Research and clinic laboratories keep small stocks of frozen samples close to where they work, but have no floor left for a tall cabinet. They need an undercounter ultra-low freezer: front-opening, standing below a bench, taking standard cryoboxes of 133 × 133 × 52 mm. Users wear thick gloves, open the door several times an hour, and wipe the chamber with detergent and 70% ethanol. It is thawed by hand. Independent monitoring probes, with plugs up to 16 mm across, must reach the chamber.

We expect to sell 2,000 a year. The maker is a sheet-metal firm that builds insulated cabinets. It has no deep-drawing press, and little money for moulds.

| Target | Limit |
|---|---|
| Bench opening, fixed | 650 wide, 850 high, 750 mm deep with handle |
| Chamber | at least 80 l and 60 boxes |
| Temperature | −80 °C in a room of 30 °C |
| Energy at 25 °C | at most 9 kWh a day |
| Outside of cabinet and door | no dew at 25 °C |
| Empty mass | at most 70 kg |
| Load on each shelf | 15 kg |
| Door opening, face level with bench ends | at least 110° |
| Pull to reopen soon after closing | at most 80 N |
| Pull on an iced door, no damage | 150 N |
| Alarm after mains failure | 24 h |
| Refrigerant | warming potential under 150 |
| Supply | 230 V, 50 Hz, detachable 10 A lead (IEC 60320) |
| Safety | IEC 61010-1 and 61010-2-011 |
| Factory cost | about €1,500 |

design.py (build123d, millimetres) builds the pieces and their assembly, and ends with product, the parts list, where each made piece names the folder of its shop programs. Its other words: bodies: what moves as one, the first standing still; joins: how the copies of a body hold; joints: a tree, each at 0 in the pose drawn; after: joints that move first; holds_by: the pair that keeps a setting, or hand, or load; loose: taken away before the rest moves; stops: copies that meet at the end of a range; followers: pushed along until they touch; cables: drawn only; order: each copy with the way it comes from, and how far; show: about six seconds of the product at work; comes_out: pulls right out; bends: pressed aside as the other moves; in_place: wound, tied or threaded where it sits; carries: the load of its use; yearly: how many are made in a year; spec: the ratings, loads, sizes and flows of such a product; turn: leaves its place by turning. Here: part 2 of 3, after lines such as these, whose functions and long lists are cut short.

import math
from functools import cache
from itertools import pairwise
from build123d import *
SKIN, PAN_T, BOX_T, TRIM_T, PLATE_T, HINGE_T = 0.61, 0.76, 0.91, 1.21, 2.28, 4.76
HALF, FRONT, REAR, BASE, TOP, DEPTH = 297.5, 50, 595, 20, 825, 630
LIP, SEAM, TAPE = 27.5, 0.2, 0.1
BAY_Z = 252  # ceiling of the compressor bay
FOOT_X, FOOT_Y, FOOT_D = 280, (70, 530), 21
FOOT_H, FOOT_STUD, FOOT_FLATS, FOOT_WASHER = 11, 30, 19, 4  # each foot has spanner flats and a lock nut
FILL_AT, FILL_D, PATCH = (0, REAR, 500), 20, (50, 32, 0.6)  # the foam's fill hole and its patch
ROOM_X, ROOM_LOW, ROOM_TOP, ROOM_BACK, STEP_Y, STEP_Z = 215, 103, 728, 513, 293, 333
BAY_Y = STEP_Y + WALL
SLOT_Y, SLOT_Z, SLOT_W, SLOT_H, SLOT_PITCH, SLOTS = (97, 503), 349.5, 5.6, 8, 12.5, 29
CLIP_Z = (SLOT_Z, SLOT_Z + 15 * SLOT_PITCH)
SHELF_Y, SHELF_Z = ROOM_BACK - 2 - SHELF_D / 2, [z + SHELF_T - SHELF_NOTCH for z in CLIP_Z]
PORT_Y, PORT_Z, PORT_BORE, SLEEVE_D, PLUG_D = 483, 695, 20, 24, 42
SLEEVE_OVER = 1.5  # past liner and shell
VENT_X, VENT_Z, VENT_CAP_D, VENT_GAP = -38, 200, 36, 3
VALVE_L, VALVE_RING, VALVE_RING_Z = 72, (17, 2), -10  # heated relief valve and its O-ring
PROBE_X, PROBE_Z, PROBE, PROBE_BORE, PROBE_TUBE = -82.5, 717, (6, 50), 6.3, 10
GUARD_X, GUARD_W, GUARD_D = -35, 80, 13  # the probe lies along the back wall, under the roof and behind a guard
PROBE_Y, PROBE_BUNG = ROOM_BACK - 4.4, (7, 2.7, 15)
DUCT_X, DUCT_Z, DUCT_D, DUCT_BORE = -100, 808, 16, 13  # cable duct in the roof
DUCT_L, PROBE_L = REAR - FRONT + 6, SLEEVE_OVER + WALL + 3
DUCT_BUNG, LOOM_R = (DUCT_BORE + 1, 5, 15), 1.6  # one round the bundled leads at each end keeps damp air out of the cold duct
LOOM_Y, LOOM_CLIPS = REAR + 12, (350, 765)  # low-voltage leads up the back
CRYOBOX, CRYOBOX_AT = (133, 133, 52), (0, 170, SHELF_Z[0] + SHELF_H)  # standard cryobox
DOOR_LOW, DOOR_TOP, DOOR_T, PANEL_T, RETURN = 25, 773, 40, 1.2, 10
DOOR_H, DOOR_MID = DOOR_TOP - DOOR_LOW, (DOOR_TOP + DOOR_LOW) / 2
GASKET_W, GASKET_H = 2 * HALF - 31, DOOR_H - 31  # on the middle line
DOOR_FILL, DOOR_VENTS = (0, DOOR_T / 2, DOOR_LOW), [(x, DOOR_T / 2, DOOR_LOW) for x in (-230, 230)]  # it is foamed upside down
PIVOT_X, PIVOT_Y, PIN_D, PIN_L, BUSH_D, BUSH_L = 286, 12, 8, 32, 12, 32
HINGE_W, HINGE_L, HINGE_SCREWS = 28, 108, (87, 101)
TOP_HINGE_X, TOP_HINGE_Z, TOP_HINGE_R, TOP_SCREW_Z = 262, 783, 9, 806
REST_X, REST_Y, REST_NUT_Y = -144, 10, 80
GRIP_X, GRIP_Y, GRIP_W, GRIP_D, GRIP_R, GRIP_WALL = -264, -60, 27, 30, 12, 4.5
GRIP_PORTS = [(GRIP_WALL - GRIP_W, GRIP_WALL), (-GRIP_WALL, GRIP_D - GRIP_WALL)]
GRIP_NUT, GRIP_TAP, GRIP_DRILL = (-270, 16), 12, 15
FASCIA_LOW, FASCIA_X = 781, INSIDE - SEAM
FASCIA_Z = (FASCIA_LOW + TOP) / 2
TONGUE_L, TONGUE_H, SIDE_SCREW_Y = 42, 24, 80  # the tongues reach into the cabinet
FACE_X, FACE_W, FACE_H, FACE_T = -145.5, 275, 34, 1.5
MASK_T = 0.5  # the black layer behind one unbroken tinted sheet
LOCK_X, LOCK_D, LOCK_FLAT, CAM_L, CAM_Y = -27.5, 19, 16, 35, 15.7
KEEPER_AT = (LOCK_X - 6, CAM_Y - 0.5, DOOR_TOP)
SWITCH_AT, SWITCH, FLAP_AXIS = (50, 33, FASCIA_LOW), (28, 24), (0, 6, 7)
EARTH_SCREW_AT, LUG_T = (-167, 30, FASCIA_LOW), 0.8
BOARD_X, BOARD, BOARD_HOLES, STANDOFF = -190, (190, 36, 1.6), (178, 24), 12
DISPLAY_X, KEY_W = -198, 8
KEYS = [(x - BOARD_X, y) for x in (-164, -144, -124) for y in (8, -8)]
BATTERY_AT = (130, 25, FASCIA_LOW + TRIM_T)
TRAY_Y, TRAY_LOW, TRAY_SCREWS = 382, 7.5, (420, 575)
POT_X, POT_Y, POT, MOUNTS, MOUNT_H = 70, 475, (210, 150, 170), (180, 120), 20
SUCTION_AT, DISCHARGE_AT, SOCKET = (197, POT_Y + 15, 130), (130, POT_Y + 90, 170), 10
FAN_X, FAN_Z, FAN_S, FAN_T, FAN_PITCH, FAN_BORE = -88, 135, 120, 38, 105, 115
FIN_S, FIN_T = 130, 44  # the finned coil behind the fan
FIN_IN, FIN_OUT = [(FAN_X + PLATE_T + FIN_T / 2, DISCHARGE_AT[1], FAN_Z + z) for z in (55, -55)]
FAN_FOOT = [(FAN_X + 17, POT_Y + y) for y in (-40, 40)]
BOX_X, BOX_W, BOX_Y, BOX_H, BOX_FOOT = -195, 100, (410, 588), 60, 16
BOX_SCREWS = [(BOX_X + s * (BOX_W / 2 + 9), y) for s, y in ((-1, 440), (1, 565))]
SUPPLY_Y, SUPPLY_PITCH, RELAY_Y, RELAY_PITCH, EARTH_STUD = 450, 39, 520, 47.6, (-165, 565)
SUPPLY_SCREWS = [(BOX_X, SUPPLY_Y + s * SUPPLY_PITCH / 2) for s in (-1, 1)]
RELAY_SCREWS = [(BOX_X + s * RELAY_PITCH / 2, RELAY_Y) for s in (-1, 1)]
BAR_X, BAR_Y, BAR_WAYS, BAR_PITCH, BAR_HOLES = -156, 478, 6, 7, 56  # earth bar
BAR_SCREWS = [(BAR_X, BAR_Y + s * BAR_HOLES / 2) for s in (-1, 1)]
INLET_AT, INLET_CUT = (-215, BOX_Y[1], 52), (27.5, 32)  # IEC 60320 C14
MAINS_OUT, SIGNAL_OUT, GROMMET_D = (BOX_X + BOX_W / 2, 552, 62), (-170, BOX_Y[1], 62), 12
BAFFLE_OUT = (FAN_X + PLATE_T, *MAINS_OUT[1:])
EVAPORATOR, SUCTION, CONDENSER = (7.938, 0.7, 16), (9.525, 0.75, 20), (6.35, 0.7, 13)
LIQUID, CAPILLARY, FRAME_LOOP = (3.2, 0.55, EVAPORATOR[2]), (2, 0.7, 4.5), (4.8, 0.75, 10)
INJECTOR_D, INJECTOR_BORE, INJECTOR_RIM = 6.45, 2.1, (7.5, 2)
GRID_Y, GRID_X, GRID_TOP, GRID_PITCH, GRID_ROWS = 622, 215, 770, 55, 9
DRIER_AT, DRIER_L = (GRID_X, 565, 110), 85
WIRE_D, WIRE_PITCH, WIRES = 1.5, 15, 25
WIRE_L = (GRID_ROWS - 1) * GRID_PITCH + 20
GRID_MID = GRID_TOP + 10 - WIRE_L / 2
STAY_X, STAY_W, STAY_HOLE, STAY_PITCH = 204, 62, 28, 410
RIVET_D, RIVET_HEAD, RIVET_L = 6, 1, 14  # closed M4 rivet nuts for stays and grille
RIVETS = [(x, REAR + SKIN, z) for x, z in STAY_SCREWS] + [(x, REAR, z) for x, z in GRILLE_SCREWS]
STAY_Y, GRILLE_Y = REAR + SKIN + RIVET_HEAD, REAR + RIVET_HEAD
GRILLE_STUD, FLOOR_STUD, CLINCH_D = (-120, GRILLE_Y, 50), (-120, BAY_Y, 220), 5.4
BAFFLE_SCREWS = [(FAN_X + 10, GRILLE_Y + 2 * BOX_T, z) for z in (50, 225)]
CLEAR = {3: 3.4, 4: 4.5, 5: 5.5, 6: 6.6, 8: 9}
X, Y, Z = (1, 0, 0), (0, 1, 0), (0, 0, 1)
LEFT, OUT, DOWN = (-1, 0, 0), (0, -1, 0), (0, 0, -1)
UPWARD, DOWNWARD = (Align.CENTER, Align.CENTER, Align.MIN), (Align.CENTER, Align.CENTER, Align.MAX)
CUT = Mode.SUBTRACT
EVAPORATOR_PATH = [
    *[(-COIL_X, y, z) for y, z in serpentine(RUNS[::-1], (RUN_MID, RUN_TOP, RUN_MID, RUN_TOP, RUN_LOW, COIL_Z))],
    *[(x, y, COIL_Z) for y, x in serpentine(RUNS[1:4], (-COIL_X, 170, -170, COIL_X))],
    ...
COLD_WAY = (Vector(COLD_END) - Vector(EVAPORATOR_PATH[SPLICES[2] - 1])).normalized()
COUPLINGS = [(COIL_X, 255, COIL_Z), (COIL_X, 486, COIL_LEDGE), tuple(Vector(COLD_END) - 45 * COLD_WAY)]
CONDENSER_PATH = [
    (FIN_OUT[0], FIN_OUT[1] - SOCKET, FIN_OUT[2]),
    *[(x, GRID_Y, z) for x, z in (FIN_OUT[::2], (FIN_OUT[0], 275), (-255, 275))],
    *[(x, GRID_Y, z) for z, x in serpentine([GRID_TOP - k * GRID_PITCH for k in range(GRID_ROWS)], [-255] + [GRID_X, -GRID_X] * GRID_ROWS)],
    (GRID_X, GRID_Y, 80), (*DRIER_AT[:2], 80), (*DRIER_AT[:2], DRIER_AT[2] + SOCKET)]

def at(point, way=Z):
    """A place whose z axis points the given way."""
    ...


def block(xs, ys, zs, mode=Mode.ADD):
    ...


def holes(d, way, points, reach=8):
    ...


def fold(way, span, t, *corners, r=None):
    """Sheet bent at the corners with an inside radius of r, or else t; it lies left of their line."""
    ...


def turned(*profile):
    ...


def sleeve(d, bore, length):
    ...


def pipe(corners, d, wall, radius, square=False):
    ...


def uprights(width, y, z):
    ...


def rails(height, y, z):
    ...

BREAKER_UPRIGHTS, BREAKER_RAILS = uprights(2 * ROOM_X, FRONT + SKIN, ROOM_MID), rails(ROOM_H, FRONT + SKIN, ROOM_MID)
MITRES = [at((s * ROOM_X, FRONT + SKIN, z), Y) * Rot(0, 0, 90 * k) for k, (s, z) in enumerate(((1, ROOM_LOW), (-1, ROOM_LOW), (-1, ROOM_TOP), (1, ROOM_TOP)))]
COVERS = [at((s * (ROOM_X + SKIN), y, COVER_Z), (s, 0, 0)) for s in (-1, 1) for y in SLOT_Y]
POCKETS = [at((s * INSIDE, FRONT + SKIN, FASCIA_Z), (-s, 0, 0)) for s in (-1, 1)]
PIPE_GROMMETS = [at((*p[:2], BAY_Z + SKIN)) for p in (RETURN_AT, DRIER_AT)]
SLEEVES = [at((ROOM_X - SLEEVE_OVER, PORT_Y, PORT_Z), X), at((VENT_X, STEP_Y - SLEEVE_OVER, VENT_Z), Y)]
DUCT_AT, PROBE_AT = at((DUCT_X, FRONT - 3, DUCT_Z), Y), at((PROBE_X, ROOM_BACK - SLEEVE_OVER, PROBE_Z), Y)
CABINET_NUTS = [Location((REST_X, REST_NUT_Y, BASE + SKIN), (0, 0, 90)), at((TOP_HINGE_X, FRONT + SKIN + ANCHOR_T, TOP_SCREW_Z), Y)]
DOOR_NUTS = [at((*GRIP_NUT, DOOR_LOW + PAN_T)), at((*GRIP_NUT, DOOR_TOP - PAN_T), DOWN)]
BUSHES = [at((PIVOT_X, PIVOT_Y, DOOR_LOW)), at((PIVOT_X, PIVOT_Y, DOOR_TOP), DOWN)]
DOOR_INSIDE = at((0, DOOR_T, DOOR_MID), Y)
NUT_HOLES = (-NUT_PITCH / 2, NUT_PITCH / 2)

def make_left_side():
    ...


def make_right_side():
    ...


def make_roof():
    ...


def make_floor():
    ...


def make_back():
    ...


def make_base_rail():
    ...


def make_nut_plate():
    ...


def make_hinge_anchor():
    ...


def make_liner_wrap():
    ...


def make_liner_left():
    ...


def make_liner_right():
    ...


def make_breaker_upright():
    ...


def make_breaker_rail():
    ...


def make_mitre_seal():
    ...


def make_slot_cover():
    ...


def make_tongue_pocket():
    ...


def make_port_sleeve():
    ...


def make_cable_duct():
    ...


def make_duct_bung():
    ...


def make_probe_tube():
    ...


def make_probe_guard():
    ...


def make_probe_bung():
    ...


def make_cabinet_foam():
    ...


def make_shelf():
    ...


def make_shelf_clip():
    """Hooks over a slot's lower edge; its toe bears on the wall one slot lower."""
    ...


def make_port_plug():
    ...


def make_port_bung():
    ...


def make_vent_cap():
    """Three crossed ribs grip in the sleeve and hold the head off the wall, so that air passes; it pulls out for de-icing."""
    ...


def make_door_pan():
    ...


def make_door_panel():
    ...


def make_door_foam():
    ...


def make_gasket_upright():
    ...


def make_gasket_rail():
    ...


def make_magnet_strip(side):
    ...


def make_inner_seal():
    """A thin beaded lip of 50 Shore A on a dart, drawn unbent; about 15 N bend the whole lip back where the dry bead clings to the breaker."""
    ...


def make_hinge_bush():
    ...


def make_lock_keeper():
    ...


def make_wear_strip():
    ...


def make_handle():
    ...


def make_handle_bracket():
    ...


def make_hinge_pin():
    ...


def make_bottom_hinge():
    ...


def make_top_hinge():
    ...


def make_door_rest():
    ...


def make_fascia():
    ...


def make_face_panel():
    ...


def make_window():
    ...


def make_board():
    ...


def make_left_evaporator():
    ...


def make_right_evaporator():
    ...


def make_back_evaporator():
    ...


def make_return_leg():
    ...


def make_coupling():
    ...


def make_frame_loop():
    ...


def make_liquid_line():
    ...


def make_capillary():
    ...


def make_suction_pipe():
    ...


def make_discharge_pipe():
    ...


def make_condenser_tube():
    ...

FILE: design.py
INJECTOR_PROFILE = [(INJECTOR_BORE / 2, -INJECTOR_RIM[1]), (INJECTOR_RIM[0] / 2, -INJECTOR_RIM[1]), (INJECTOR_RIM[0] / 2, 0),
                    (INJECTOR_D / 2, 0), (INJECTOR_D / 2, SOCKET - 0.5), (INJECTOR_D / 2 - 0.5, SOCKET), (INJECTOR_BORE / 2, SOCKET)]


def make_injector():
    return turned(*INJECTOR_PROFILE)


def make_condenser_wire():
    with BuildPart() as wire:
        Cylinder(WIRE_D / 2, WIRE_L)
    return wire.part


def make_condenser_stay():
    """Its outer leg meets the room's wall before the tube does."""
    reach = GRID_Y - CONDENSER[0] / 2 - STAY_Y - BOX_T
    with BuildPart() as stay:
        fold(Z, (-WIRE_L / 2, WIRE_L / 2), BOX_T, (-18, reach), (0, reach), (0, 0), (STAY_W, 0), (STAY_W, DEPTH - STAY_Y))
        holes(CLEAR[4], Y, [(STAY_HOLE, 0, s * STAY_PITCH / 2) for s in (-1, 1)])
    return stay.part


MOUNT_AT = [(POT_X + i * MOUNTS[0] / 2, POT_Y + j * MOUNTS[1] / 2) for i in (-1, 1) for j in (-1, 1)]
TRAY_NUTS = RELAY_SCREWS + BAR_SCREWS + BOX_SCREWS
FAN_SCREWS = [(POT_Y + i * FAN_PITCH / 2, FAN_Z + j * FAN_PITCH / 2) for i in (-1, 1) for j in (-1, 1)]


def make_compressor_tray():
    t = PLATE_T
    with BuildPart() as tray:
        fold(X, (1 - HALF, HALF - 1), t, (REAR, TRAY_LOW), (REAR, BASE), (TRAY_Y, BASE))
        fold(X, (-260, 260), t, (POT_Y, BASE), (TRAY_Y - t, BASE), (TRAY_Y - t, BASE + 20))
        holes(CLEAR[8], Z, [(x, FOOT_Y[1], BASE) for x in (-FOOT_X, FOOT_X)])
        holes(CLEAR[5], Z, [(x, y, BASE) for x in (-FOOT_X, FOOT_X) for y in TRAY_SCREWS])
        for d, points in ((CLEAR[6], MOUNT_AT), (CLEAR[3], SUPPLY_SCREWS), (CLEAR[4], [*FAN_FOOT, EARTH_STUD]), (CLINCH_D, TRAY_NUTS)):
            holes(d, Z, [(*p, BASE) for p in points])
    return tray.part


def make_fan_bracket():
    """It parts the bay, so that the fan draws room air in on the left and blows it out on the right."""
    with BuildPart() as bracket:
        fold(Y, (TRAY_Y + 4, REAR), PLATE_T, (FAN_X, BAY_Z - 1), (FAN_X, BASE), (FAN_X + 26, BASE))
        block((FAN_X, FAN_X + PLATE_T), (BAY_Y + 1, REAR), (BASE + 21, BAY_Z - 1))  # over the tray's flange
        holes(FAN_BORE, X, [(FAN_X, POT_Y, FAN_Z)])
        holes(CLEAR[4], X, [(FAN_X, *p) for p in FAN_SCREWS])
        holes(GROMMET_D, X, [BAFFLE_OUT])
        holes(CLINCH_D, Z, [(*p, BASE) for p in FAN_FOOT])
    return bracket.part


def make_mains_box():
    t, top = BOX_T, BASE + BOX_H
    left, right, (near, far) = BOX_X - BOX_W / 2, BOX_X + BOX_W / 2, BOX_Y
    with BuildPart() as box:
        fold(Y, (near + 2 * t, far - 2 * t), t, (right + BOX_FOOT, BASE + t), (right, BASE + t), (right, top), (left, top), (left, BASE + t), (left - BOX_FOOT, BASE + t))
        fold(X, (left + 2 * t, right - 2 * t), t, (far, BASE + 0.5), (far, top), (near, top), (near, BASE + 0.5))
        with Locations(at(INLET_AT, Y)):
            Box(*INLET_CUT, 4, mode=CUT)
        holes(GROMMET_D, X, [MAINS_OUT])
        holes(GROMMET_D, Y, [SIGNAL_OUT])
        holes(CLEAR[4], Z, [(*p, BASE) for p in BOX_SCREWS])
    return box.part


def make_grille():
    with BuildPart() as grille:
        block((3.5 - HALF, HALF - 3.5), (GRILLE_Y, GRILLE_Y + BOX_T), (BASE + 1, BAY_Z + 1))
        fillet(grille.edges().filter_by(Axis.Y), 2)
        with BuildSketch(Plane.XZ.offset(-GRILLE_Y)):
            for x, count in ((-180, 14), (75, 19)):
                with Locations((x, 165)), GridLocations(13, 80, count, 2):
                    SlotOverall(72, 7, rotation=90)
            # notches round pipes and inlet let it lift and slide out sideways
            for x, _, z in (FIN_OUT, CONDENSER_PATH[-2]):
                SlotCenterPoint((x, BASE), (x, z), 10)
            with Locations((BOX_X - 3, BASE)):
                RectangleRounded(84, 2 * (BOX_H - 5), 3)
        extrude(amount=-BOX_T, mode=CUT)
        holes(CLEAR[4], Y, [*RIVETS, GRILLE_STUD])
        holes(2.3, Y, BAFFLE_SCREWS)
    return grille.part


def make_air_baffle():
    """It carries the fan bracket on to the room's wall, between intake and exhaust."""
    y = GRILLE_Y + BOX_T
    with BuildPart() as baffle:
        fold(Z, (TRAY_LOW, BAY_Z + 15), BOX_T, (FAN_X, DEPTH), (FAN_X, y), (FAN_X + 17, y))
        holes(CLEAR[3], Y, BAFFLE_SCREWS)
    return baffle.part


# ---- Bought parts

def stub(mouth, way, d):
    """A socket for a brazed pipe."""
    with Locations(at(mouth, way)):
        Cylinder(d / 2 + 1, 50, align=DOWNWARD)
        Cylinder(d / 2 + 0.05, SOCKET, align=DOWNWARD, mode=CUT)
        Cylinder(d / 2 - 0.7, 2 * SOCKET, align=DOWNWARD, mode=CUT)


def make_compressor():
    a, b, high = POT
    z = BASE + MOUNT_H
    with BuildPart() as unit:
        with BuildSketch(Plane((POT_X, POT_Y, z + 3))):
            SlotOverall(a, b)
        extrude(amount=high)
        fillet(unit.edges().group_by(Axis.Z)[-1], 50)
        fillet(unit.edges().group_by(Axis.Z)[0], 30)
        with BuildSketch(Plane((POT_X, POT_Y, z))):
            RectangleRounded(MOUNTS[0] + 24, MOUNTS[1] + 24, 12)
        extrude(amount=3)
        holes(CLEAR[6], Z, [(*p, z) for p in MOUNT_AT])
        block((POT_X - 50, POT_X + 10), (POT_Y, POT_Y + b / 2 + 25), (z + 40, z + 95))  # start relay and protector
        stub(SUCTION_AT, X, SUCTION[0])
        stub(DISCHARGE_AT, Y, CONDENSER[0])
        with Locations(at((POT_X + a / 2, POT_Y, z + 120), X)):  # charging tube, sealed
            Cylinder(3, 50)
    return unit.part


def make_finned_coil():
    """Case, fins and tube; a quarter of the fins and one of the tube's hairpins are drawn"""
    x, (d, wall, radius) = FIN_IN[0], CONDENSER
    hairpin = [FIN_IN, *[(x, POT_Y - FIN_S / 2 + 10, p[2]) for p in (FIN_IN, FIN_OUT)], FIN_OUT]
    with BuildPart() as coil:
        with Locations(at((x, POT_Y, FAN_Z), X)):
            Box(FIN_S, FIN_S, FIN_T)
            Box(FIN_S - 3, FIN_S - 3, FIN_T, mode=CUT)
            with GridLocations(12, 0, 10, 1):
                Box(0.6, FIN_S, FIN_T)
            with Locations((0, 0, -FIN_T / 2)), GridLocations(FIN_S - 18, FIN_S - 18, 2, 2):
                Box(18, 18, 6, align=UPWARD)
        holes(4, X, [(FAN_X, *p) for p in FAN_SCREWS], 10)
        add(pipe(hairpin, d + 2, 0, radius))
        add(pipe(hairpin, d - 2 * wall, 0, radius), mode=CUT)
        holes(d + 0.1, Y, [FIN_IN, FIN_OUT], SOCKET)
    return coil.part


def make_mount():
    with BuildPart() as mount:
        Cylinder(10, MOUNT_H, align=UPWARD)
        holes(6, Z, [(0, 0, 0), (0, 0, MOUNT_H)], 6.5)
    return mount.part


def make_drier():
    a, b, end = CONDENSER[0] / 2 + 0.05, FRAME_LOOP[0] / 2 + 0.05, DRIER_L
    return turned((a, 0), (a + 1, 0), (a + 1, 10), (9.5, 20), (9.5, end - 20), (b + 1, end - 10), (b + 1, end), (b, end),
                  (b, end - SOCKET), (8.5, end - 21), (8.5, 21), (a, SOCKET))


def make_fan_frame():
    with BuildPart() as frame:
        with BuildSketch(Plane.XY, Plane.XY.offset(FAN_T - 5)):
            RectangleRounded(FAN_S, FAN_S, 6)
            with GridLocations(FAN_PITCH, FAN_PITCH, 2, 2):
                Circle(2.15, mode=CUT)
        extrude(amount=5)
        Cylinder(FAN_S / 2 - 0.2, FAN_T, align=UPWARD)
        Cylinder(FAN_BORE / 2, FAN_T, align=UPWARD, mode=CUT)
        Cylinder(32, 5, align=UPWARD)
        Cylinder(4, 25, align=UPWARD)
        with PolarLocations(44.5, 3):
            Box(28, 5, 5, align=UPWARD)
    return frame.part


def make_fan_rotor():
    with BuildPart() as rotor:
        with Locations((0, 0, 21)):
            with PolarLocations(41, 5):
                Box(24, 34, 1.5, rotation=(40, 0, 0))
            Cylinder(32, 31.6)
        Cylinder(4.05, 25.1, align=UPWARD, mode=CUT)
    return rotor.part


def make_power_supply():
    with BuildPart() as supply:
        Box(51, 62.5, 28, align=UPWARD)
        block((-26, 26), (17.25, 32), (15, 28), CUT)
        with Locations((0, 24, 15)), GridLocations(7.62, 0, 5, 1):
            Cylinder(2.7, 2.5, align=UPWARD)
        holes(3, Z, [(0, s * SUPPLY_PITCH / 2) for s in (-1, 1)], 2.5)
    return supply.part


def make_relay():
    with BuildPart() as relay:
        Box(60, 45, 23, align=UPWARD)
        for s in (-1, 1):
            block((s * 18.5, s * 30), (-5, 5), (3, 23), CUT)
            block((s * 18.5, s * 30), (-23, 23), (14, 23), CUT)
        with Locations((0, 0, 14)), GridLocations(48.6, 25.4, 2, 2):
            Cylinder(4, 4, align=UPWARD)
        holes(CLEAR[4], Z, [(s * RELAY_PITCH / 2, 0) for s in (-1, 1)])
    return relay.part


def make_earth_bar():
    with BuildPart() as bar:
        Box(9, BAR_HOLES + 10, 3, align=UPWARD)
        Box(9, BAR_WAYS * BAR_PITCH, 9, align=UPWARD)
        with Locations((0, 0, 9)), GridLocations(0, BAR_PITCH, 1, BAR_WAYS):
            Cylinder(2.7, 3, align=UPWARD)
        holes(CLEAR[4], Z, [(0, s * BAR_HOLES / 2) for s in (-1, 1)])
    return bar.part


def snaps(half, panel):
    """Two barbs that spring out behind a panel."""
    with BuildSketch(Plane.XZ) as barbs:
        Polygon((half - 0.5, -panel - 0.1), (half - 0.5, -panel - 7), (half + 0.8, -panel - 0.1), align=None)
        mirror(about=Plane.YZ)
    extrude(barbs.sketch, amount=4, both=True)


def make_inlet():
    with BuildPart() as inlet:
        Box(31, 36, 3, align=UPWARD)
        Box(INLET_CUT[0] - 0.4, INLET_CUT[1] - 0.4, 24, align=DOWNWARD)
        snaps(INLET_CUT[0] / 2, BOX_T)
        with BuildSketch(Plane.XY.offset(3)):
            Polygon((-12.3, 3.3), (-12.3, -8.3), (-7.3, -13.3), (7.3, -13.3), (12.3, -8.3), (12.3, 3.3), align=None)
        extrude(amount=-16.5, mode=CUT)
        with Locations((-7, -3, 1.5), (7, -3, 1.5), (0, -7, 1.5)):  # pins, which end in tabs
            Box(2, 4, 33.5, align=DOWNWARD)
        block((-12, 12), (6, 14), (2, 3), CUT)  # fuse drawer
    return inlet.part


def make_grommet(t, bore=8):
    r = GROMMET_D / 2
    return turned((bore / 2, -t - 5), (r - 0.5, -t - 5), (r + 0.6, -t - 1), (r + 0.6, -t), (r, -t), (r, 0), (r + 2, 0), (r + 2, 2), (bore / 2, 2))


def make_lock_barrel():
    with BuildPart() as barrel:
        Cylinder(LOCK_D / 2, 16, align=DOWNWARD)
        Box(LOCK_D, LOCK_FLAT, 32, mode=Mode.INTERSECT)
        Cylinder(11.5, 2.5, align=UPWARD)
        chamfer(barrel.edges().group_by(Axis.Z)[-1], 1)
        Cylinder(6.55, 48, mode=CUT)
    return barrel.part


def make_lock_plug():
    with BuildPart() as plug:
        with Locations((0, 0, 2.5)):
            Cylinder(6.5, 18.7, align=DOWNWARD)
            Box(2.3, 7.8, 33, mode=CUT)
        with BuildSketch(Plane.XY.offset(-16.2)) as cam:
            Circle(8)
            Rectangle(CAM_L, 16, align=(Align.MIN, Align.CENTER))
            fillet(cam.vertices().group_by(Axis.X)[-1], 3)
        extrude(amount=-2)
        with BuildSketch(Plane.XY.offset(-18.2)):
            RegularPolygon(4, 6, major_radius=False)
        extrude(amount=-3.5)
    return plug.part


def make_switch_body():
    with BuildPart() as body:
        Box(SWITCH[0] + 6, SWITCH[1] + 4, 1.5, align=UPWARD)
        Box(*SWITCH, 18, align=DOWNWARD)
        snaps(SWITCH[0] / 2, TRIM_T)
        Box(8.2, SWITCH[1] - 2, 26, mode=CUT)
    return body.part


def make_switch_flap():
    """It hangs behind the door, whose top rear edge pushes it back over the last 5 mm."""
    y, z = DOOR_T - SWITCH_AT[1], DOOR_TOP - FASCIA_LOW
    with BuildPart() as flap:
        with BuildSketch(Plane.YZ):
            Polygon((y - 5, z + 10), (y + 1.5, z - 3), (y + 4, z - 2.5), (10, 0), (9, 9), (3, 9), align=None)
        extrude(amount=4, both=True)
    return flap.part


def make_valve_body():
    """Its heated wall reaches to the cap; it draws out into the chamber."""
    r, groove, end = PORT_BORE / 2 - 0.1, VALVE_RING[0] / 2, 2 - VALVE_L
    near, far = VALVE_RING_Z + 1.3, VALVE_RING_Z - 1.3
    return turned((5, 2), (5, -4), (7.5, -4), (7.5, end), (r, end), (r, far), (groove, far), (groove, near), (r, near), (r, 2))


def make_o_ring(bore, cord):
    with BuildPart() as ring:
        Torus((bore + cord) / 2, cord / 2)
    return ring.part


def make_probe_clip():
    r, wall = PROBE[0] / 2, ROOM_BACK - PROBE_Y
    with BuildPart() as clip:
        Cylinder(r + 0.4, 10)
        block((0, wall), (-1.5, 1.5), (-5, 5))
        block((wall - 0.4, wall), (-4, 4), (-15, 15))
        Cylinder(r, 10, mode=CUT)
        block((-2 * r, 0), (-2, 2), (-5, 5), CUT)
    return clip.part


def make_valve_poppet():
    with BuildPart() as poppet:
        with Locations((0, 0, -4)):
            Cylinder(6.5, 2, align=DOWNWARD)
            for angle in (0, 90):
                Box(9.8, 1, 6, rotation=(0, 0, angle), align=UPWARD)
    return poppet.part


def make_foot():
    r = FOOT_D / 2
    with BuildPart() as foot:
        with BuildSketch(Plane.XZ):
            with BuildLine():
                RadiusArc((0, 0), (r, r), -r)
                Polyline((r, r), (r, FOOT_H), (4, FOOT_H), (4, FOOT_H + FOOT_STUD), (0, FOOT_H + FOOT_STUD), (0, 0))
            make_face()
        revolve(axis=Axis.Z)
        for s in (-1, 1):
            block((-r, r), (s * FOOT_FLATS / 2, s * FOOT_D), (0, FOOT_H), CUT)
    return foot.part


def make_slab(*size):
    with BuildPart() as slab:
        Box(*size, align=UPWARD)
    return slab.part


def make_rod(d, length):
    with BuildPart() as rod:
        Cylinder(d / 2, length, align=UPWARD)
        chamfer(rod.edges().filter_by(GeomType.CIRCLE), d / 10)
    return rod.part


@cache
def make_screw(d, length, head=None):
    """A button head screw, or one with the head (across, high) that is given."""
    across, high = head or ({3: 5.7, 4: 7.6, 5: 9.5, 6: 10.5}[d], 0.55 * d)
    with BuildPart() as screw:
        add(turned((0, -length), (d / 2, -length), (d / 2, 0), (across / 2, 0), (across / 2, 0.2 * high), (0.4 * across, 0.65 * high), (0.22 * across, high), (0, high)))
        with BuildSketch(Plane.XY.offset(high)):
            RegularPolygon(0.31 * d, 6, major_radius=False)
        extrude(amount=-0.6 * high, mode=CUT)
    return screw.part


def make_set_screw():
    with BuildPart() as screw:
        Cylinder(2, 16, align=DOWNWARD)
        chamfer(screw.edges().sort_by(Axis.Z)[0], 0.5)
        with BuildSketch():
            RegularPolygon(1, 6, major_radius=False)
        extrude(amount=-2.5, mode=CUT)
    return screw.part


def make_nut(bore, flats, high, z=0):
    with BuildPart() as nut:
        with BuildSketch(Plane.XY.offset(z)):
            RegularPolygon(flats / 2, 6, major_radius=False)
            Circle(bore / 2, mode=CUT)
        extrude(amount=high)
    return nut.part


def make_rivet_nut():
    r, end = RIVET_D / 2, -RIVET_L
    return turned((0, end), (r, end), (r, 0), (4.5, 0), (4.5, RIVET_HEAD), (2.35, RIVET_HEAD), (2.35, -5.5), (2, -5.5), (2, end + 1.5), (0, end + 1.5))


def make_clinch_nut():
    return turned((2, -0.9), (2.7, -0.9), (2.7, 0), (3.95, 0), (3.95, 2), (2, 2))


def make_earth_lug():
    with BuildPart() as lug:
        Cylinder(4, LUG_T, align=UPWARD)
        block((-10, 0), (-2, 2), (0, LUG_T))
        block((-14, -7), (-2, 2), (0, 3.5))
        holes(4.3, Z, [(0, 0)])
    return lug.part


def make_cable_clip():
    with BuildPart() as clip:
        Box(20, 20, 2, align=UPWARD)
        Box(18, 6, 16, align=UPWARD)
        block((-7, 7), (-3, 3), (2, 14), CUT)
    return clip.part


def placed(piece, places):
    return [place * piece for place in places]


def screws(d, length, way, points, head=None):
    return [at(p, way) * make_screw(d, length, head) for p in points]


# Earth studs of fascia, tray and grille, each with its sheet's thickness; the floor has a rivet nut
STUDS = [(at(EARTH_SCREW_AT), TRIM_T), (at((*EARTH_STUD, BASE - PLATE_T)), PLATE_T), (at(GRILLE_STUD, Y), BOX_T)]
LUGS = [place * Pos(0, 0, t) for place, t in (*STUDS, (at(FLOOR_STUD, Y), RIVET_HEAD))]

if __name__ == "__main__":
    here = Location()
    sides = ((-1, 180), (1, 0))
    gasket_uprights, gasket_rails = uprights(GASKET_W, DOOR_T, DOOR_MID), rails(GASKET_H, DOOR_T, DOOR_MID)
    on_board = at((BOARD_X, STANDOFF, FASCIA_Z), OUT)
    board_holes = [(BOARD_X + i * BOARD_HOLES[0] / 2, FASCIA_Z + j * BOARD_HOLES[1] / 2) for i in (-1, 1) for j in (-1, 1)]
    lock = at((LOCK_X, -FACE_T, FASCIA_Z), OUT) * Rot(0, 0, 180)
    fan = at((FAN_X, POT_Y, FAN_Z), LEFT)
    valve = at((VENT_X, BAY_Y, VENT_Z), Y)
    probe = at((GUARD_X, PROBE_Y, PROBE_Z), X)
    under_tray, under_hinge = BASE - PLATE_T, BASE - HINGE_T
    feet = [(x, y) for y in FOOT_Y for x in (-FOOT_X, FOOT_X)]
    door_ends = ((DOOR_LOW - PLATE_T, DOWN), (DOOR_TOP + PLATE_T, Z))
    wire_places = [Pos((k - WIRES // 2) * WIRE_PITCH, GRID_Y + s * (CONDENSER[0] + WIRE_D) / 2, GRID_MID) for s in (-1, 1) for k in range(WIRES)]
    assembly = Compound(children=[
        here * make_floor(),  # Floor-1
        here * make_left_side(),  # Left side-1
        here * make_right_side(),  # Right side-1
        here * make_roof(),  # Roof-1
        here * make_back(),  # Back-1
        *placed(make_base_rail(), [Pos(x, 0, BASE + SKIN) for x in (-FOOT_X, FOOT_X)]),  # Base rail
        *placed(make_nut_plate(), CABINET_NUTS + DOOR_NUTS),  # Nut plate
        here * make_hinge_anchor(),  # Hinge anchor-1
        here * make_liner_wrap(),  # Liner wrap-1
        Pos(-ROOM_X - SKIN) * make_liner_left(),  # Liner left-1
        Pos(ROOM_X) * make_liner_right(),  # Liner right-1
        *placed(make_slot_cover(), COVERS),  # Slot cover
        *placed(make_tongue_pocket(), POCKETS),  # Tongue pocket
        *placed(make_breaker_upright(), BREAKER_UPRIGHTS),  # Breaker upright
        *placed(make_breaker_rail(), BREAKER_RAILS),  # Breaker rail
        *placed(make_mitre_seal(), MITRES),  # Mitre seal
        *placed(make_port_sleeve(), SLEEVES),  # Port sleeve
        DUCT_AT * make_cable_duct(),  # Cable duct-1
        PROBE_AT * make_probe_tube(),  # Probe tube-1
        PIPE_GROMMETS[0] * make_grommet(SKIN, 7.5),  # Return grommet-1
        PIPE_GROMMETS[1] * make_grommet(SKIN, 4),  # Loop grommet-1
        here * make_cabinet_foam(),  # Cabinet foam-1
        *placed(make_slab(*PATCH), [at(FILL_AT, Y) * Pos(0, 0, SKIN), at(DOOR_FILL, DOWN)]),  # Fill patch
        at((HALF, PORT_Y, PORT_Z), X) * make_port_plug(),  # Port plug-1
        SLEEVES[0] * make_port_bung(),  # Port bung-1
        at((VENT_X, STEP_Y - SLEEVE_OVER, VENT_Z), OUT) * make_vent_cap(),  # Vent cap-1
        valve * make_valve_body(),  # Vent valve-1
        valve * make_valve_poppet(),  # Vent poppet-1
        valve * Pos(0, 0, VALVE_RING_Z) * make_o_ring(*VALVE_RING),  # Valve ring-1
        probe * Pos(0, 0, -PROBE[1] / 2) * make_rod(*PROBE),  # Probe-1
        probe * Pos(0, 0, -15) * make_probe_clip(),  # Probe clip-1
        here * make_probe_guard(),  # Probe guard-1
        PROBE_AT * Pos(0, 0, PROBE_L - PROBE_BUNG[2]) * make_probe_bung(),  # Probe bung-1
        *placed(make_duct_bung(), [DUCT_AT * Pos(0, 0, z) for z in (0, DUCT_L - DUCT_BUNG[2])]),  # Duct bung
        *placed(make_shelf_clip(), [Location((s * ROOM_X, y, z), (0, 0, turn)) for z in CLIP_Z for s, turn in sides for y in SLOT_Y]),  # Shelf clip
        *placed(make_shelf(), [Pos(0, SHELF_Y, z) for z in SHELF_Z]),  # Shelf
        Pos(CRYOBOX_AT) * make_slab(*CRYOBOX),  # Cryobox-1
        *placed(make_foot(), [Pos(p) for p in feet]),  # Foot
        *placed(make_nut(8, 13, 4), [at((*p, z), DOWN) for p, z in zip(feet, (BASE - FOOT_WASHER, under_hinge, under_tray, under_tray))]),  # Foot nut
        at((*feet[0], BASE), DOWN) * sleeve(FOOT_D, 8.4, FOOT_WASHER),  # Foot washer-1

        here * make_door_pan(),  # Door pan-1
        DOOR_INSIDE * make_door_panel(),  # Door panel-1
        here * make_door_foam(),  # Door foam-1
        *placed(make_gasket_upright(), gasket_uprights),  # Gasket upright
        *placed(make_gasket_rail(), gasket_rails),  # Gasket rail
        *placed(make_magnet_strip(GASKET_H), gasket_uprights),  # Long magnet
        *placed(make_magnet_strip(GASKET_W), gasket_rails),  # Short magnet
        DOOR_INSIDE * make_inner_seal(),  # Inner seal-1
        *placed(make_hinge_bush(), BUSHES),  # Hinge bush
        Pos(KEEPER_AT) * make_lock_keeper(),  # Lock keeper-1
        Pos(REST_X, 19, DOOR_LOW - SKIN) * make_wear_strip(),  # Wear strip-1
        Pos(GRIP_X, GRIP_Y, DOOR_LOW) * make_handle(),  # Handle-1
        *placed(make_handle_bracket(), [Pos(GRIP_X, GRIP_Y, z) for z in (DOOR_LOW - PLATE_T, DOOR_TOP)]),  # Handle bracket
        *[at((GRIP_X + x, GRIP_Y + y, z), way) * make_screw(4, 12) for z, way in door_ends for x, y in GRIP_PORTS],  # Handle screw
        *[at((GRIP_NUT[0] + x, GRIP_NUT[1], z), way) * make_screw(5, 10) for z, way in door_ends for x in NUT_HOLES],  # Bracket screw

        Pos(0, 0, under_hinge) * make_bottom_hinge(),  # Bottom hinge-1
        here * make_top_hinge(),  # Top hinge-1
        *placed(make_hinge_pin(), [at((PIVOT_X, PIVOT_Y, under_hinge)), at((PIVOT_X, PIVOT_Y, TOP_HINGE_Z + HINGE_T), DOWN)]),  # Hinge pin
        Pos(REST_X, 0, under_hinge) * make_door_rest(),  # Door rest-1
        at((REST_X, REST_Y, DOOR_LOW - SKIN - SEAM - 16), DOWN) * make_set_screw(),  # Rest screw-1
        at((REST_X, REST_Y, under_hinge), DOWN) * make_nut(4, 7, 3.2),  # Nut-1
        *screws(5, 12, DOWN, [(FOOT_X, y, under_hinge) for y in HINGE_SCREWS]),  # Hinge screw
        *screws(5, 16, OUT, [(TOP_HINGE_X + x, FRONT - HINGE_T, TOP_SCREW_Z) for x in NUT_HOLES]),  # Anchor screw
        *screws(5, 12, DOWN, [(REST_X, REST_NUT_Y + y, under_hinge) for y in NUT_HOLES]),  # Hinge screw

        here * make_fascia(),  # Fascia-1
        at((FACE_X, 0, FASCIA_Z), OUT) * make_face_panel(),  # Face panel-1
        at((FACE_X, -MASK_T, FASCIA_Z), OUT) * make_window(),  # Window-1
        *placed(make_clinch_nut(), [at((s * (FASCIA_X - TRIM_T), SIDE_SCREW_Y, FASCIA_Z), (-s, 0, 0)) for s in (-1, 1)]),  # Clinch nut
        *[at((s * HALF, SIDE_SCREW_Y, FASCIA_Z), (s, 0, 0)) * make_screw(4, 8, (13, 1.5)) for s in (-1, 1)],  # Side screw
        *placed(sleeve(4.2, 3, STANDOFF), [at((x, 0, z), Y) for x, z in board_holes]),  # Standoff
        on_board * Pos(0, 0, -BOARD[2]) * make_board(),  # Board-1
        *screws(3, 6, Y, [(x, STANDOFF + BOARD[2], z) for x, z in board_holes]),  # Board screw
        on_board * Pos(DISPLAY_X - BOARD_X) * make_slab(50.3, 19, 8),  # LED display-1
        *placed(make_slab(KEY_W, KEY_W, STANDOFF + 1), [on_board * Pos(key) for key in KEYS]),  # Touch pad
        lock * make_lock_barrel(),  # Lock barrel-1
        lock * make_lock_plug(),  # Lock plug-1
        lock * Pos(0, 0, 2 - FACE_T - TRIM_T) * make_nut(LOCK_D + 0.1, 22, 3, -5),  # Lock nut-1
        at(SWITCH_AT, DOWN) * make_switch_body(),  # Door switch-1
        Pos(SWITCH_AT) * make_switch_flap(),  # Switch flap-1
        Pos(BATTERY_AT) * make_slab(51, 43, 15),  # Battery-1

        here * make_left_evaporator(),  # Left evaporator-1
        here * make_right_evaporator(),  # Right evaporator-1
        here * make_back_evaporator(),  # Back evaporator-1
        here * make_return_leg(),  # Return leg-1
        *placed(make_coupling(), [Plane(p, Z, way).offset(-SOCKET).location for p, way in zip(COUPLINGS, (Y, Y, COLD_WAY))]),  # Coupling

        Pos(EVAPORATOR_PATH[0]) * make_injector(),  # Injector-1
        here * make_capillary(),  # Capillary-1
        here * make_liquid_line(),  # Liquid line-1
        here * make_frame_loop(),  # Frame loop-1
        here * make_suction_pipe(),  # Suction pipe-1
        here * make_discharge_pipe(),  # Discharge pipe-1
        here * make_finned_coil(),  # Finned coil-1
        here * make_condenser_tube(),  # Condenser tube-1
        *placed(make_condenser_wire(), wire_places),  # Condenser wire
        *placed(make_condenser_stay(), uprights(2 * STAY_X, STAY_Y, GRID_MID)),  # Condenser stay
        Pos(DRIER_AT) * make_drier(),  # Drier-1
        here * make_compressor_tray(),  # Compressor tray-1
        *screws(5, 10, DOWN, [(x, y, under_tray) for x in (-FOOT_X, FOOT_X) for y in TRAY_SCREWS]),  # Tray screw
        here * make_compressor(),  # Compressor-1
        *placed(make_mount(), [Pos(*p, BASE) for p in MOUNT_AT]),  # Rubber mount
        *screws(6, 8, DOWN, [(*p, under_tray) for p in MOUNT_AT]),  # Mount screw
        *screws(6, 8, Z, [(*p, BASE + MOUNT_H + 3) for p in MOUNT_AT]),  # Mount screw
        here * make_fan_bracket(),  # Fan bracket-1
        fan * make_fan_frame(),  # Fan frame-1
        fan * make_fan_rotor(),  # Fan rotor-1
        *screws(4, 45, LEFT, [(FAN_X - FAN_T, *p) for p in FAN_SCREWS]),  # Fan screw
        here * make_mains_box(),  # Mains box-1
        *placed(make_clinch_nut(), [at((*p, BASE + PLATE_T)) for p in FAN_FOOT] + [at((*p, under_tray), DOWN) for p in TRAY_NUTS]),  # Clinch nut
        *screws(4, 8, DOWN, [(*p, under_tray) for p in FAN_FOOT]),  # Bay screw
        *screws(4, 8, Z, [(*p, BASE + t) for points, t in ((RELAY_SCREWS + BAR_SCREWS, 3), (BOX_SCREWS, BOX_T)) for p in points]),  # Bay screw
        Pos(BOX_X, SUPPLY_Y, BASE) * make_power_supply(),  # Power supply-1
        *screws(3, 4, DOWN, [(*p, under_tray) for p in SUPPLY_SCREWS]),  # Supply screw
        Pos(BOX_X, RELAY_Y, BASE) * make_relay(),  # Relay-1
        Pos(BAR_X, BAR_Y, BASE) * make_earth_bar(),  # Earth bar-1
        at(INLET_AT, Y) * make_inlet(),  # Mains inlet-1
        *placed(make_grommet(BOX_T), [at(MAINS_OUT, X), at(SIGNAL_OUT, Y)]),  # Grommet
        at(BAFFLE_OUT, X) * make_grommet(PLATE_T),  # Bracket grommet-1
        here * make_grille(),  # Grille-1
        here * make_air_baffle(),  # Air baffle-1
        *screws(2.9, 6.5, Y, BAFFLE_SCREWS, (5.6, 2.4)),  # Baffle screw
        *placed(make_rivet_nut(), [at(p, Y) for p in (*RIVETS, FLOOR_STUD)]),  # Rivet nut
        *screws(4, 12, Y, [(x, y + RIVET_HEAD + BOX_T, z) for x, y, z in RIVETS]),  # Rear screw
        *[place * Rot(180, 0, 0) * make_screw(4, 10, (8, 3.1)) for place, _ in STUDS],  # Earth screw
        *placed(make_earth_lug(), LUGS),  # Earth lug
        *placed(make_nut(4, 7, 3.2), [lug * Pos(0, 0, LUG_T) for lug in LUGS[:3]]),  # Earth nut
        LUGS[3] * Pos(0, 0, LUG_T) * make_screw(4, 12),  # Floor earth screw-1
        *placed(make_cable_clip(), [at((DUCT_X, REAR + SKIN, z), Y) for z in LOOM_CLIPS]),  # Cable clip
    ])


# ---- Product

def made(material, finish, *names):
    return {name: {"folder": name.lower().replace(" ", "_"), "material": material, "finish": finish} for name in names}


def unit(name, material, finish, grams, **more):
    return {"bought": name, "material": material, "finish": finish, "grams": grams, **more}


def thread(male, d, pitch, z0, z1, x=0, y=0):
    return {"male": male, "d": d, "pitch": pitch, "from": [x, y, z0], "to": [x, y, z1]}


def copies(name, first, last):
    return [f"{name}-{k}" for k in range(first, last + 1)]


def joined(how, one, *others):
    return [[other, one, how] for other in others]


def put(way, travel, *names):
    return {"put": list(names), "from": way, "travel": travel}


def each(way, travel, *names):
    return [put(way, travel, name) for name in names]


def group(name, first, *steps):
    return {"group": name, "steps": [{"put": [first]}, *steps]}


def lead(colour, d, *points):
    legs = [(Vector(b) - Vector(a)) * math.dist(a, b) for a, b in pairwise(points)]
    ways = [(a + b).normalized() for a, b in pairwise([legs[0], *legs, legs[-1]])]
    return {"d": d, "finish": f"{colour} plastic", "through": [["cabinet", p, list(way)] for p, way in zip(points, ways)]}


STEEL, STAINLESS = "galvanised steel DX51D", "stainless steel 304"
LOCK, FAN = "cam lock 19 x 16, cam 35, 2 keys, keyed alike", "mains axial fan 120 x 120 x 38, 230 V, 160 m3/h"
DOOR_SWITCH = "snap-in door switch with sprung flap, 5 V, opens within 1.5 mm"
VALVE = "heated vacuum relief valve, cartridge 20 x 72, opens at 0.1 kPa, self-limiting PTC 230 V 3 W, double insulated"
SHELL = ["Floor-1", "Left side-1", "Right side-1", "Roof-1", "Back-1"]
LINER = ["Liner wrap-1", "Liner left-1", "Liner right-1"]
BREAKER = copies("Breaker upright", 1, 2) + copies("Breaker rail", 1, 2)
GASKET = copies("Gasket upright", 1, 2) + copies("Gasket rail", 1, 2)
MAGNETS = copies("Long magnet", 1, 2) + copies("Short magnet", 1, 2)
CIRCUIT = ["Compressor-1", "Discharge pipe-1", "Finned coil-1", "Condenser tube-1", "Drier-1", "Frame loop-1", "Liquid line-1", "Capillary-1", "Injector-1",
           "Left evaporator-1", "Coupling-1", "Right evaporator-1", "Coupling-2", "Back evaporator-1", "Coupling-3", "Return leg-1", "Suction pipe-1", "Compressor-1"]
PADS = copies("Touch pad", 1, 6)
HAND_AT = [GRIP_X - GRIP_W / 2, GRIP_Y, 650]
FLAP_AT = Vector(SWITCH_AT) + Vector(FLAP_AXIS)

# Terminals
INLET_L, INLET_N, INLET_E = [(INLET_AT[0] + x, INLET_AT[1] - 32, INLET_AT[2] + z) for x, z in ((-7, 3), (7, 3), (0, 7))]
SUPPLY_L, SUPPLY_N, SUPPLY_E, SUPPLY_MINUS, SUPPLY_PLUS = [(BOX_X + 7.62 * k, SUPPLY_Y + 24, BASE + 17.5) for k in range(-2, 3)]
RELAY_OUT, RELAY_IN, RELAY_MINUS, RELAY_PLUS = [(BOX_X + x, RELAY_Y + y, BASE + 18) for x in (-24.3, 24.3) for y in (-12.7, 12.7)]
POT_L, POT_N, POT_E = [(POT_X - 50, POT_Y + 90, BASE + z) for z in (70, 80, 90)]
FAN_L, FAN_N, FAN_E = [(FAN_X - 2.5, POT_Y + FAN_S / 2, FAN_Z + z) for z in (10, 15, 40)]
FASCIA_EARTH, EARTH, GRILLE_EARTH, FLOOR_EARTH = [tuple((lug * Pos(-11, 0, 3.5)).position) for lug in LUGS]
# The inlet's earth has the tray's stud to itself; each of the others has its own way in the bar
BAR_SUPPLY, BAR_POT, BAR_FAN, BAR_FLOOR, BAR_GRILLE, BAR_FASCIA = [(BAR_X, BAR_Y + (k - (BAR_WAYS - 1) / 2) * BAR_PITCH, BASE + 12) for k in range(BAR_WAYS)]
VENT_L, VENT_N = [(VENT_X + 7.5, BAY_Y + 2, VENT_Z + z) for z in (-2.5, 2.5)]
SOCKETS = {"supply": 76, "probe": -38, "door": -48, "battery": -58}  # along the board's back
J_SUPPLY, J_PROBE, J_DOOR, J_BATTERY = [(BOARD_X + x, STANDOFF + BOARD[2], FASCIA_Z) for x in SOCKETS.values()]


def off(point, x=0, y=0, z=0):
    return point[0] + x, point[1] + y, point[2] + z


def twin(*points):
    return [lead(colour, 1.3, *[off(p, x) for p in points]) for colour, x in (("red", -0.7), ("black", 0.7))]


def into_bay(start, k, up=0):
    return start, off(start, z=20), off(MAINS_OUT, -12, k, up), off(MAINS_OUT, 6, k, up), off(MAINS_OUT, 12, k, up)


def to_pot(start, end, k):
    return *into_bay(start, k), off(BAFFLE_OUT, 45, k), off(end, -30), end


def out_behind(start, k, up=0):
    return start, off(start, z=24), off(SIGNAL_OUT, k, -12, up), off(SIGNAL_OUT, k, 8, up)


def up_the_back(k):
    way = (LOOM_Y, LOOM_CLIPS[1] - 30), (LOOM_Y, LOOM_CLIPS[1] - 10), (LOOM_Y, DUCT_Z - 12)
    across, _, up = Vector(0, 0, LOOM_R).rotate(Axis.Y, 36 * k)
    return [(DUCT_X + k, y, z) for y, z in way] + [(DUCT_X + across, y, DUCT_Z + up) for y in (REAR + 3, REAR - 5, FRONT, FRONT - 6)]


def to_fascia(start, k):
    """It ends in a loop of slack, so that the fascia can be drawn off."""
    return (*out_behind(start, k), off(SIGNAL_OUT, k, 19, 15), off(SIGNAL_OUT, k, 19, 40), *[(DUCT_X + k, LOOM_Y, LOOM_CLIPS[0] - z) for z in (30, 10)],
            *up_the_back(k), *[(DUCT_X + x, y, DUCT_Z + k) for x, y in ((12, 41), (100, 41), (106, 36), (100, 31), (0, 31))])


product = {
    "name": "Undercounter ultra-low freezer, 93 l",
    "yearly": 2000,
    "pieces": {
        **made(STEEL, "white paint", "Floor", "Left side", "Right side", "Roof", "Back", "Door pan", "Fascia"),
        **made(STEEL, "zinc steel", "Compressor tray", "Fan bracket", "Mains box", "Grille", "Air baffle"),
        **made("mild steel S235", "zinc steel", "Base rail", "Nut plate", "Hinge anchor", "Door rest"),
        **made("mild steel S235", "black paint", "Condenser tube", "Condenser wire", "Condenser stay"),
        **made(STAINLESS, "stainless steel", "Liner wrap", "Liner left", "Liner right", "Shelf", "Shelf clip", "Probe guard", "Handle bracket", "Wear strip"),
        **made("structural steel S355", "zinc steel", "Bottom hinge", "Top hinge", "Hinge pin"),
        **made("aluminium 6063-T6", "aluminium", "Handle"),
        **made("copper", "copper", "Left evaporator", "Right evaporator", "Back evaporator", "Coupling", "Injector", "Capillary", "Liquid line",
               "Return leg", "Frame loop", "Suction pipe", "Discharge pipe"),
        **made("ABS", "#d9dae2 plastic", "Cable duct", "Tongue pocket"),
        **made("PC", "#d9dae2 plastic", "Breaker upright", "Breaker rail", "Slot cover", "Port sleeve", "Probe tube"),
        **made("PC", "white plastic", "Door panel"),
        **made("silicone", "#d9dae2 plastic", "Mitre seal"),
        **made("foam", "#e6d9a8 plastic", "Cabinet foam", "Door foam"),
        **made("foam", "white plastic", "Port bung", "Probe bung", "Duct bung"),
        **made("TPE", "black rubber", "Gasket upright", "Gasket rail"),
        **made("silicone", "dark grey rubber", "Inner seal"),
        **made("silicone", "black rubber", "Port plug", "Vent cap"),
        **made("acetal (POM)", "grey plastic", "Hinge bush", "Lock keeper"),
        **made("PC", "black plastic", "Face panel"),
        **made("PC", "clear dark grey", "Window"),
        "Board": {"folder": "board", "material": "FR4"},
        "Compressor": unit("hermetic compressor for hydrocarbon blend, 230 V 425 W, with start relay and overload protector", "mild steel S235", "black paint", 11000),
        "Finned coil": unit("finned condenser coil 130 x 130 x 44 for a 120 fan, 0.45 m2, 32 bar", "aluminium fins on copper tube", "aluminium", 350,
                            threads=[{"male": False, "d": 4, "pitch": 0.7, "from": [FAN_X + PLATE_T, *p], "to": [FAN_X + PLATE_T + 6, *p]} for p in FAN_SCREWS]),
        "Drier": unit("filter drier 19 x 85, solder ends 6.35 and 4.8", "copper", "copper", 35),
        "Rubber mount": unit("rubber buffer mount 20 x 20 M6, two tapped holes", "rubber", "black rubber", 17,
                             threads=[thread(False, 6, 1, 0, 6), thread(False, 6, 1, MOUNT_H, MOUNT_H - 6)]),
        "Fan frame": unit(FAN, "die-cast aluminium", "black paint", 341),
        "Fan rotor": unit(FAN, "steel hub with pa6 blades", "dark grey plastic", 209),
        "Power supply": unit("chassis supply, 230 V to 5 V 3 A, 15 W", "aluminium", "aluminium", 130,
                             threads=[thread(False, 3, 0.5, 0, 2.5, y=s * SUPPLY_PITCH / 2) for s in (-1, 1)]),
        "Relay": unit("solid state relay 25 A, 24 to 380 V AC, control 3 to 32 V DC", "plastic, potted", "white plastic", 103),
        "Mains inlet": unit("IEC appliance inlet C14, 10 A, with fuse, snap-in, 1 mm panel", "pa6", "black plastic", 17),
        "Grommet": unit("tapered push-in grommet, hole 12, bore 8, sheet 1", "rubber", "black rubber", 0.9),
        "Bracket grommet": unit("tapered push-in grommet, hole 12, bore 8, sheet 2.3", "rubber", "black rubber", 1),
        "Return grommet": unit("tapered push-in grommet, hole 12, bore 7.5, sheet 0.6", "rubber", "black rubber", 0.9),
        "Loop grommet": unit("tapered push-in grommet, hole 12, bore 4, sheet 0.6", "rubber", "black rubber", 1.2),
        "Earth bar": unit("earth terminal bar, 6 ways to 4 mm2, 66 x 9", "brass", "brass", 30),
        "Fill patch": unit("aluminium-faced butyl tape 50 x 32 x 0.6", "butyl rubber", "aluminium", 1.6),
        "Cable clip": unit("self-adhesive cable clip 20 x 20", "pa6", "white plastic", 1.5),
        "Lock barrel": unit(LOCK, "zinc die-cast", "chrome", 17.6, threads=[thread(True, LOCK_D, 1, 0, -16)]),
        "Lock plug": unit(LOCK, "zinc die-cast, with a zinc steel cam", "chrome", 22.5),
        "Lock nut": unit(LOCK, "zinc steel", "zinc steel", 3.2, threads=[thread(False, LOCK_D, 1, -2, -5)]),
        "Door switch": unit(DOOR_SWITCH, "pa6", "black plastic", 10),
        "Switch flap": unit(DOOR_SWITCH, "acetal", "black plastic", 2),
        "Vent valve": unit(VALVE, "PC", "grey plastic", 16),
        "Valve ring": {"bought": "ORING 17x2", "material": "silicone"},
        "Vent poppet": unit(VALVE, "PTFE", "white plastic", 0.8),
        "Probe": unit("Pt1000 temperature probe 6 x 50, -100 C", STAINLESS, "stainless steel", 8),
        "Probe clip": unit("weld-on spring clip for a 6 mm probe", STAINLESS, "stainless steel", 1.5),
        "Battery": unit("NiMH battery pack 3 x AA, 3.6 V 2 Ah, with leads", "steel", "green plastic", 85),
        "LED display": unit("seven-segment LED display, 4 digits of 14 mm, blue, common cathode", "plastic", "#4c5060 plastic", 9),
        "Touch pad": unit("conductive foam pad 8 x 8 x 13, self-adhesive", "foam", "dark grey", 0.15),
        "Long magnet": unit("flexible ferrite magnet strip 9 x 3 x 726", "ferrite in rubber", "dark grey", 70),
        "Short magnet": unit("flexible ferrite magnet strip 9 x 3 x 573", "ferrite in rubber", "dark grey", 55),
        "Foot": unit("ball-ended levelling foot 21, M8 x 30, flats 19, 100 kg", "pa6 on a steel stud", "black plastic", 15,
                     threads=[thread(True, 8, 1.25, FOOT_H, FOOT_H + FOOT_STUD)]),
        "Side screw": unit("wafer head screw M4 x 8, head 13, painted", "steel", "white paint", 1.9, threads=[thread(True, 4, 0.7, 0, -8)]),
        "Cryobox": unit("cryobox 133 x 133 x 52, with 81 vials", "PP", "blue plastic", 350, prop=True),
        "Rivet nut": unit("knurled closed-end rivet nut M4 for a 6 hole", "zinc steel", "zinc steel", 2, threads=[thread(False, 4, 0.7, -5.5, -12)]),
        "Earth lug": unit("toothed earth lug M4, crimped", "copper, tinned", "tin", 1),
        "Foot nut": {"bought": "ISO4035 M8", "finish": "blackened steel"},
        "Foot washer": unit("thick washer 8.4 x 21 x 4", "steel", "blackened steel", 9),
        "Earth screw": {"bought": "ISO7045 M4x10", "finish": "brass"},
        # the screws of hinges, handle and compressor bay are set with thread locker
        **{name: {"bought": size, "finish": "stainless steel"} for name, size in {
            "Handle screw": "ISO7380 M4x12", "Bracket screw": "ISO7380 M5x10", "Hinge screw": "ISO7380 M5x12", "Anchor screw": "ISO7380 M5x16",
            "Tray screw": "ISO7380 M5x10", "Mount screw": "ISO7380 M6x8", "Fan screw": "ISO7380 M4x45", "Bay screw": "ISO7380 M4x8", "Board screw": "ISO7380 M3x6",
            "Supply screw": "ISO7380 M3x4", "Rear screw": "ISO7380 M4x12", "Rest screw": "ISO4026 M4x16", "Nut": "ISO4032 M4",
            "Earth nut": "ISO4032 M4", "Floor earth screw": "ISO7380 M4x12", "Clinch nut": "CLINCH M4", "Standoff": "STANDOFF M3x12",
            "Baffle screw": "TAPPING 2.9x6.5"}.items()},
    },
    "bodies": {
        "cabinet": ["Floor-1"],
        "door": ["Door pan-1", "Door panel-1", "Door foam-1", "Fill patch-2", "Inner seal-1", "Lock keeper-1", "Wear strip-1", "Handle-1",
                 *GASKET, *MAGNETS, *copies("Nut plate", 3, 4), *copies("Hinge bush", 1, 2), *copies("Handle bracket", 1, 2),
                 *copies("Handle screw", 1, 4), *copies("Bracket screw", 1, 4)],
        "lock": ["Lock plug-1"], "flap": ["Switch flap-1"], "rotor": ["Fan rotor-1"], "poppet": ["Vent poppet-1"],
        "box": ["Cryobox-1"], "shelf": ["Shelf-2"], "plug": ["Port plug-1"], "cap": ["Vent cap-1"],
    },
    "joins": [
        # TIG seams of liner and hinge pins, the spot welds of condenser, probe guard and clip, and the heat-welded corners of the gasket
        *joined("weld", *LINER), *joined("weld", "Bottom hinge-1", "Hinge pin-1"), *joined("weld", "Top hinge-1", "Hinge pin-2"),
        *joined("weld", "Liner wrap-1", "Probe clip-1", "Probe guard-1"), *joined("clamp", "Probe clip-1", "Probe-1"),
        *joined("weld", "Condenser tube-1", *copies("Condenser wire", 1, 2 * WIRES), *copies("Condenser stay", 1, 2)),
        *[[a, b, "weld"] for a in GASKET[:2] for b in GASKET[2:]],
        *[["Cabinet foam-1", name, "overmould"] for name in (*SHELL, *LINER, *BREAKER, *copies("Base rail", 1, 2), *copies("Nut plate", 1, 2), "Hinge anchor-1",
                                                             *copies("Port sleeve", 1, 2), "Cable duct-1", "Probe tube-1", *copies("Slot cover", 1, 4), *copies("Tongue pocket", 1, 2))],
        *[["Door foam-1", name, "overmould"] for name in ("Door pan-1", "Door panel-1", "Lock keeper-1", *copies("Hinge bush", 1, 2), *copies("Nut plate", 3, 4))],
        # elastic silicone sealant and adhesive tape; they shut every seam and corner relief, and hold the nut plates, before the foam goes in
        *joined("glue", "Liner left-1", "Slot cover-1", "Slot cover-2", BREAKER[0]), *joined("glue", "Liner right-1", "Slot cover-3", "Slot cover-4", BREAKER[1]),
        *joined("glue", "Liner wrap-1", *BREAKER[2:], "Port sleeve-2"), *joined("glue", "Liner right-1", "Port sleeve-1"),
        *[[f"Mitre seal-{k}", BREAKER[side], "glue"] for k, corner in enumerate(((1, 2), (0, 2), (0, 3), (1, 3)), 1) for side in corner],
        *joined("glue", "Floor-1", "Nut plate-1"), *joined("glue", "Hinge anchor-1", "Roof-1", "Nut plate-2"),
        *joined("glue", "Back-1", *SHELL[:4], "Fill patch-1", *copies("Cable clip", 1, 2)), *joined("glue", "Floor-1", *SHELL[1:3], BREAKER[2]), *joined("glue", "Roof-1", BREAKER[3]),
        *joined("glue", "Left side-1", "Roof-1", "Base rail-1", "Tongue pocket-1", BREAKER[0]),
        *joined("glue", "Right side-1", "Roof-1", "Base rail-2", "Tongue pocket-2", BREAKER[1]),
        *joined("glue", "Door pan-1", "Door panel-1", "Wear strip-1", "Fill patch-2", *copies("Nut plate", 3, 4)),
        *joined("glue", "Fascia-1", "Face panel-1", "Battery-1"), *joined("glue", "Face panel-1", "Window-1"),
        *joined("glue", "Board-1", *PADS),
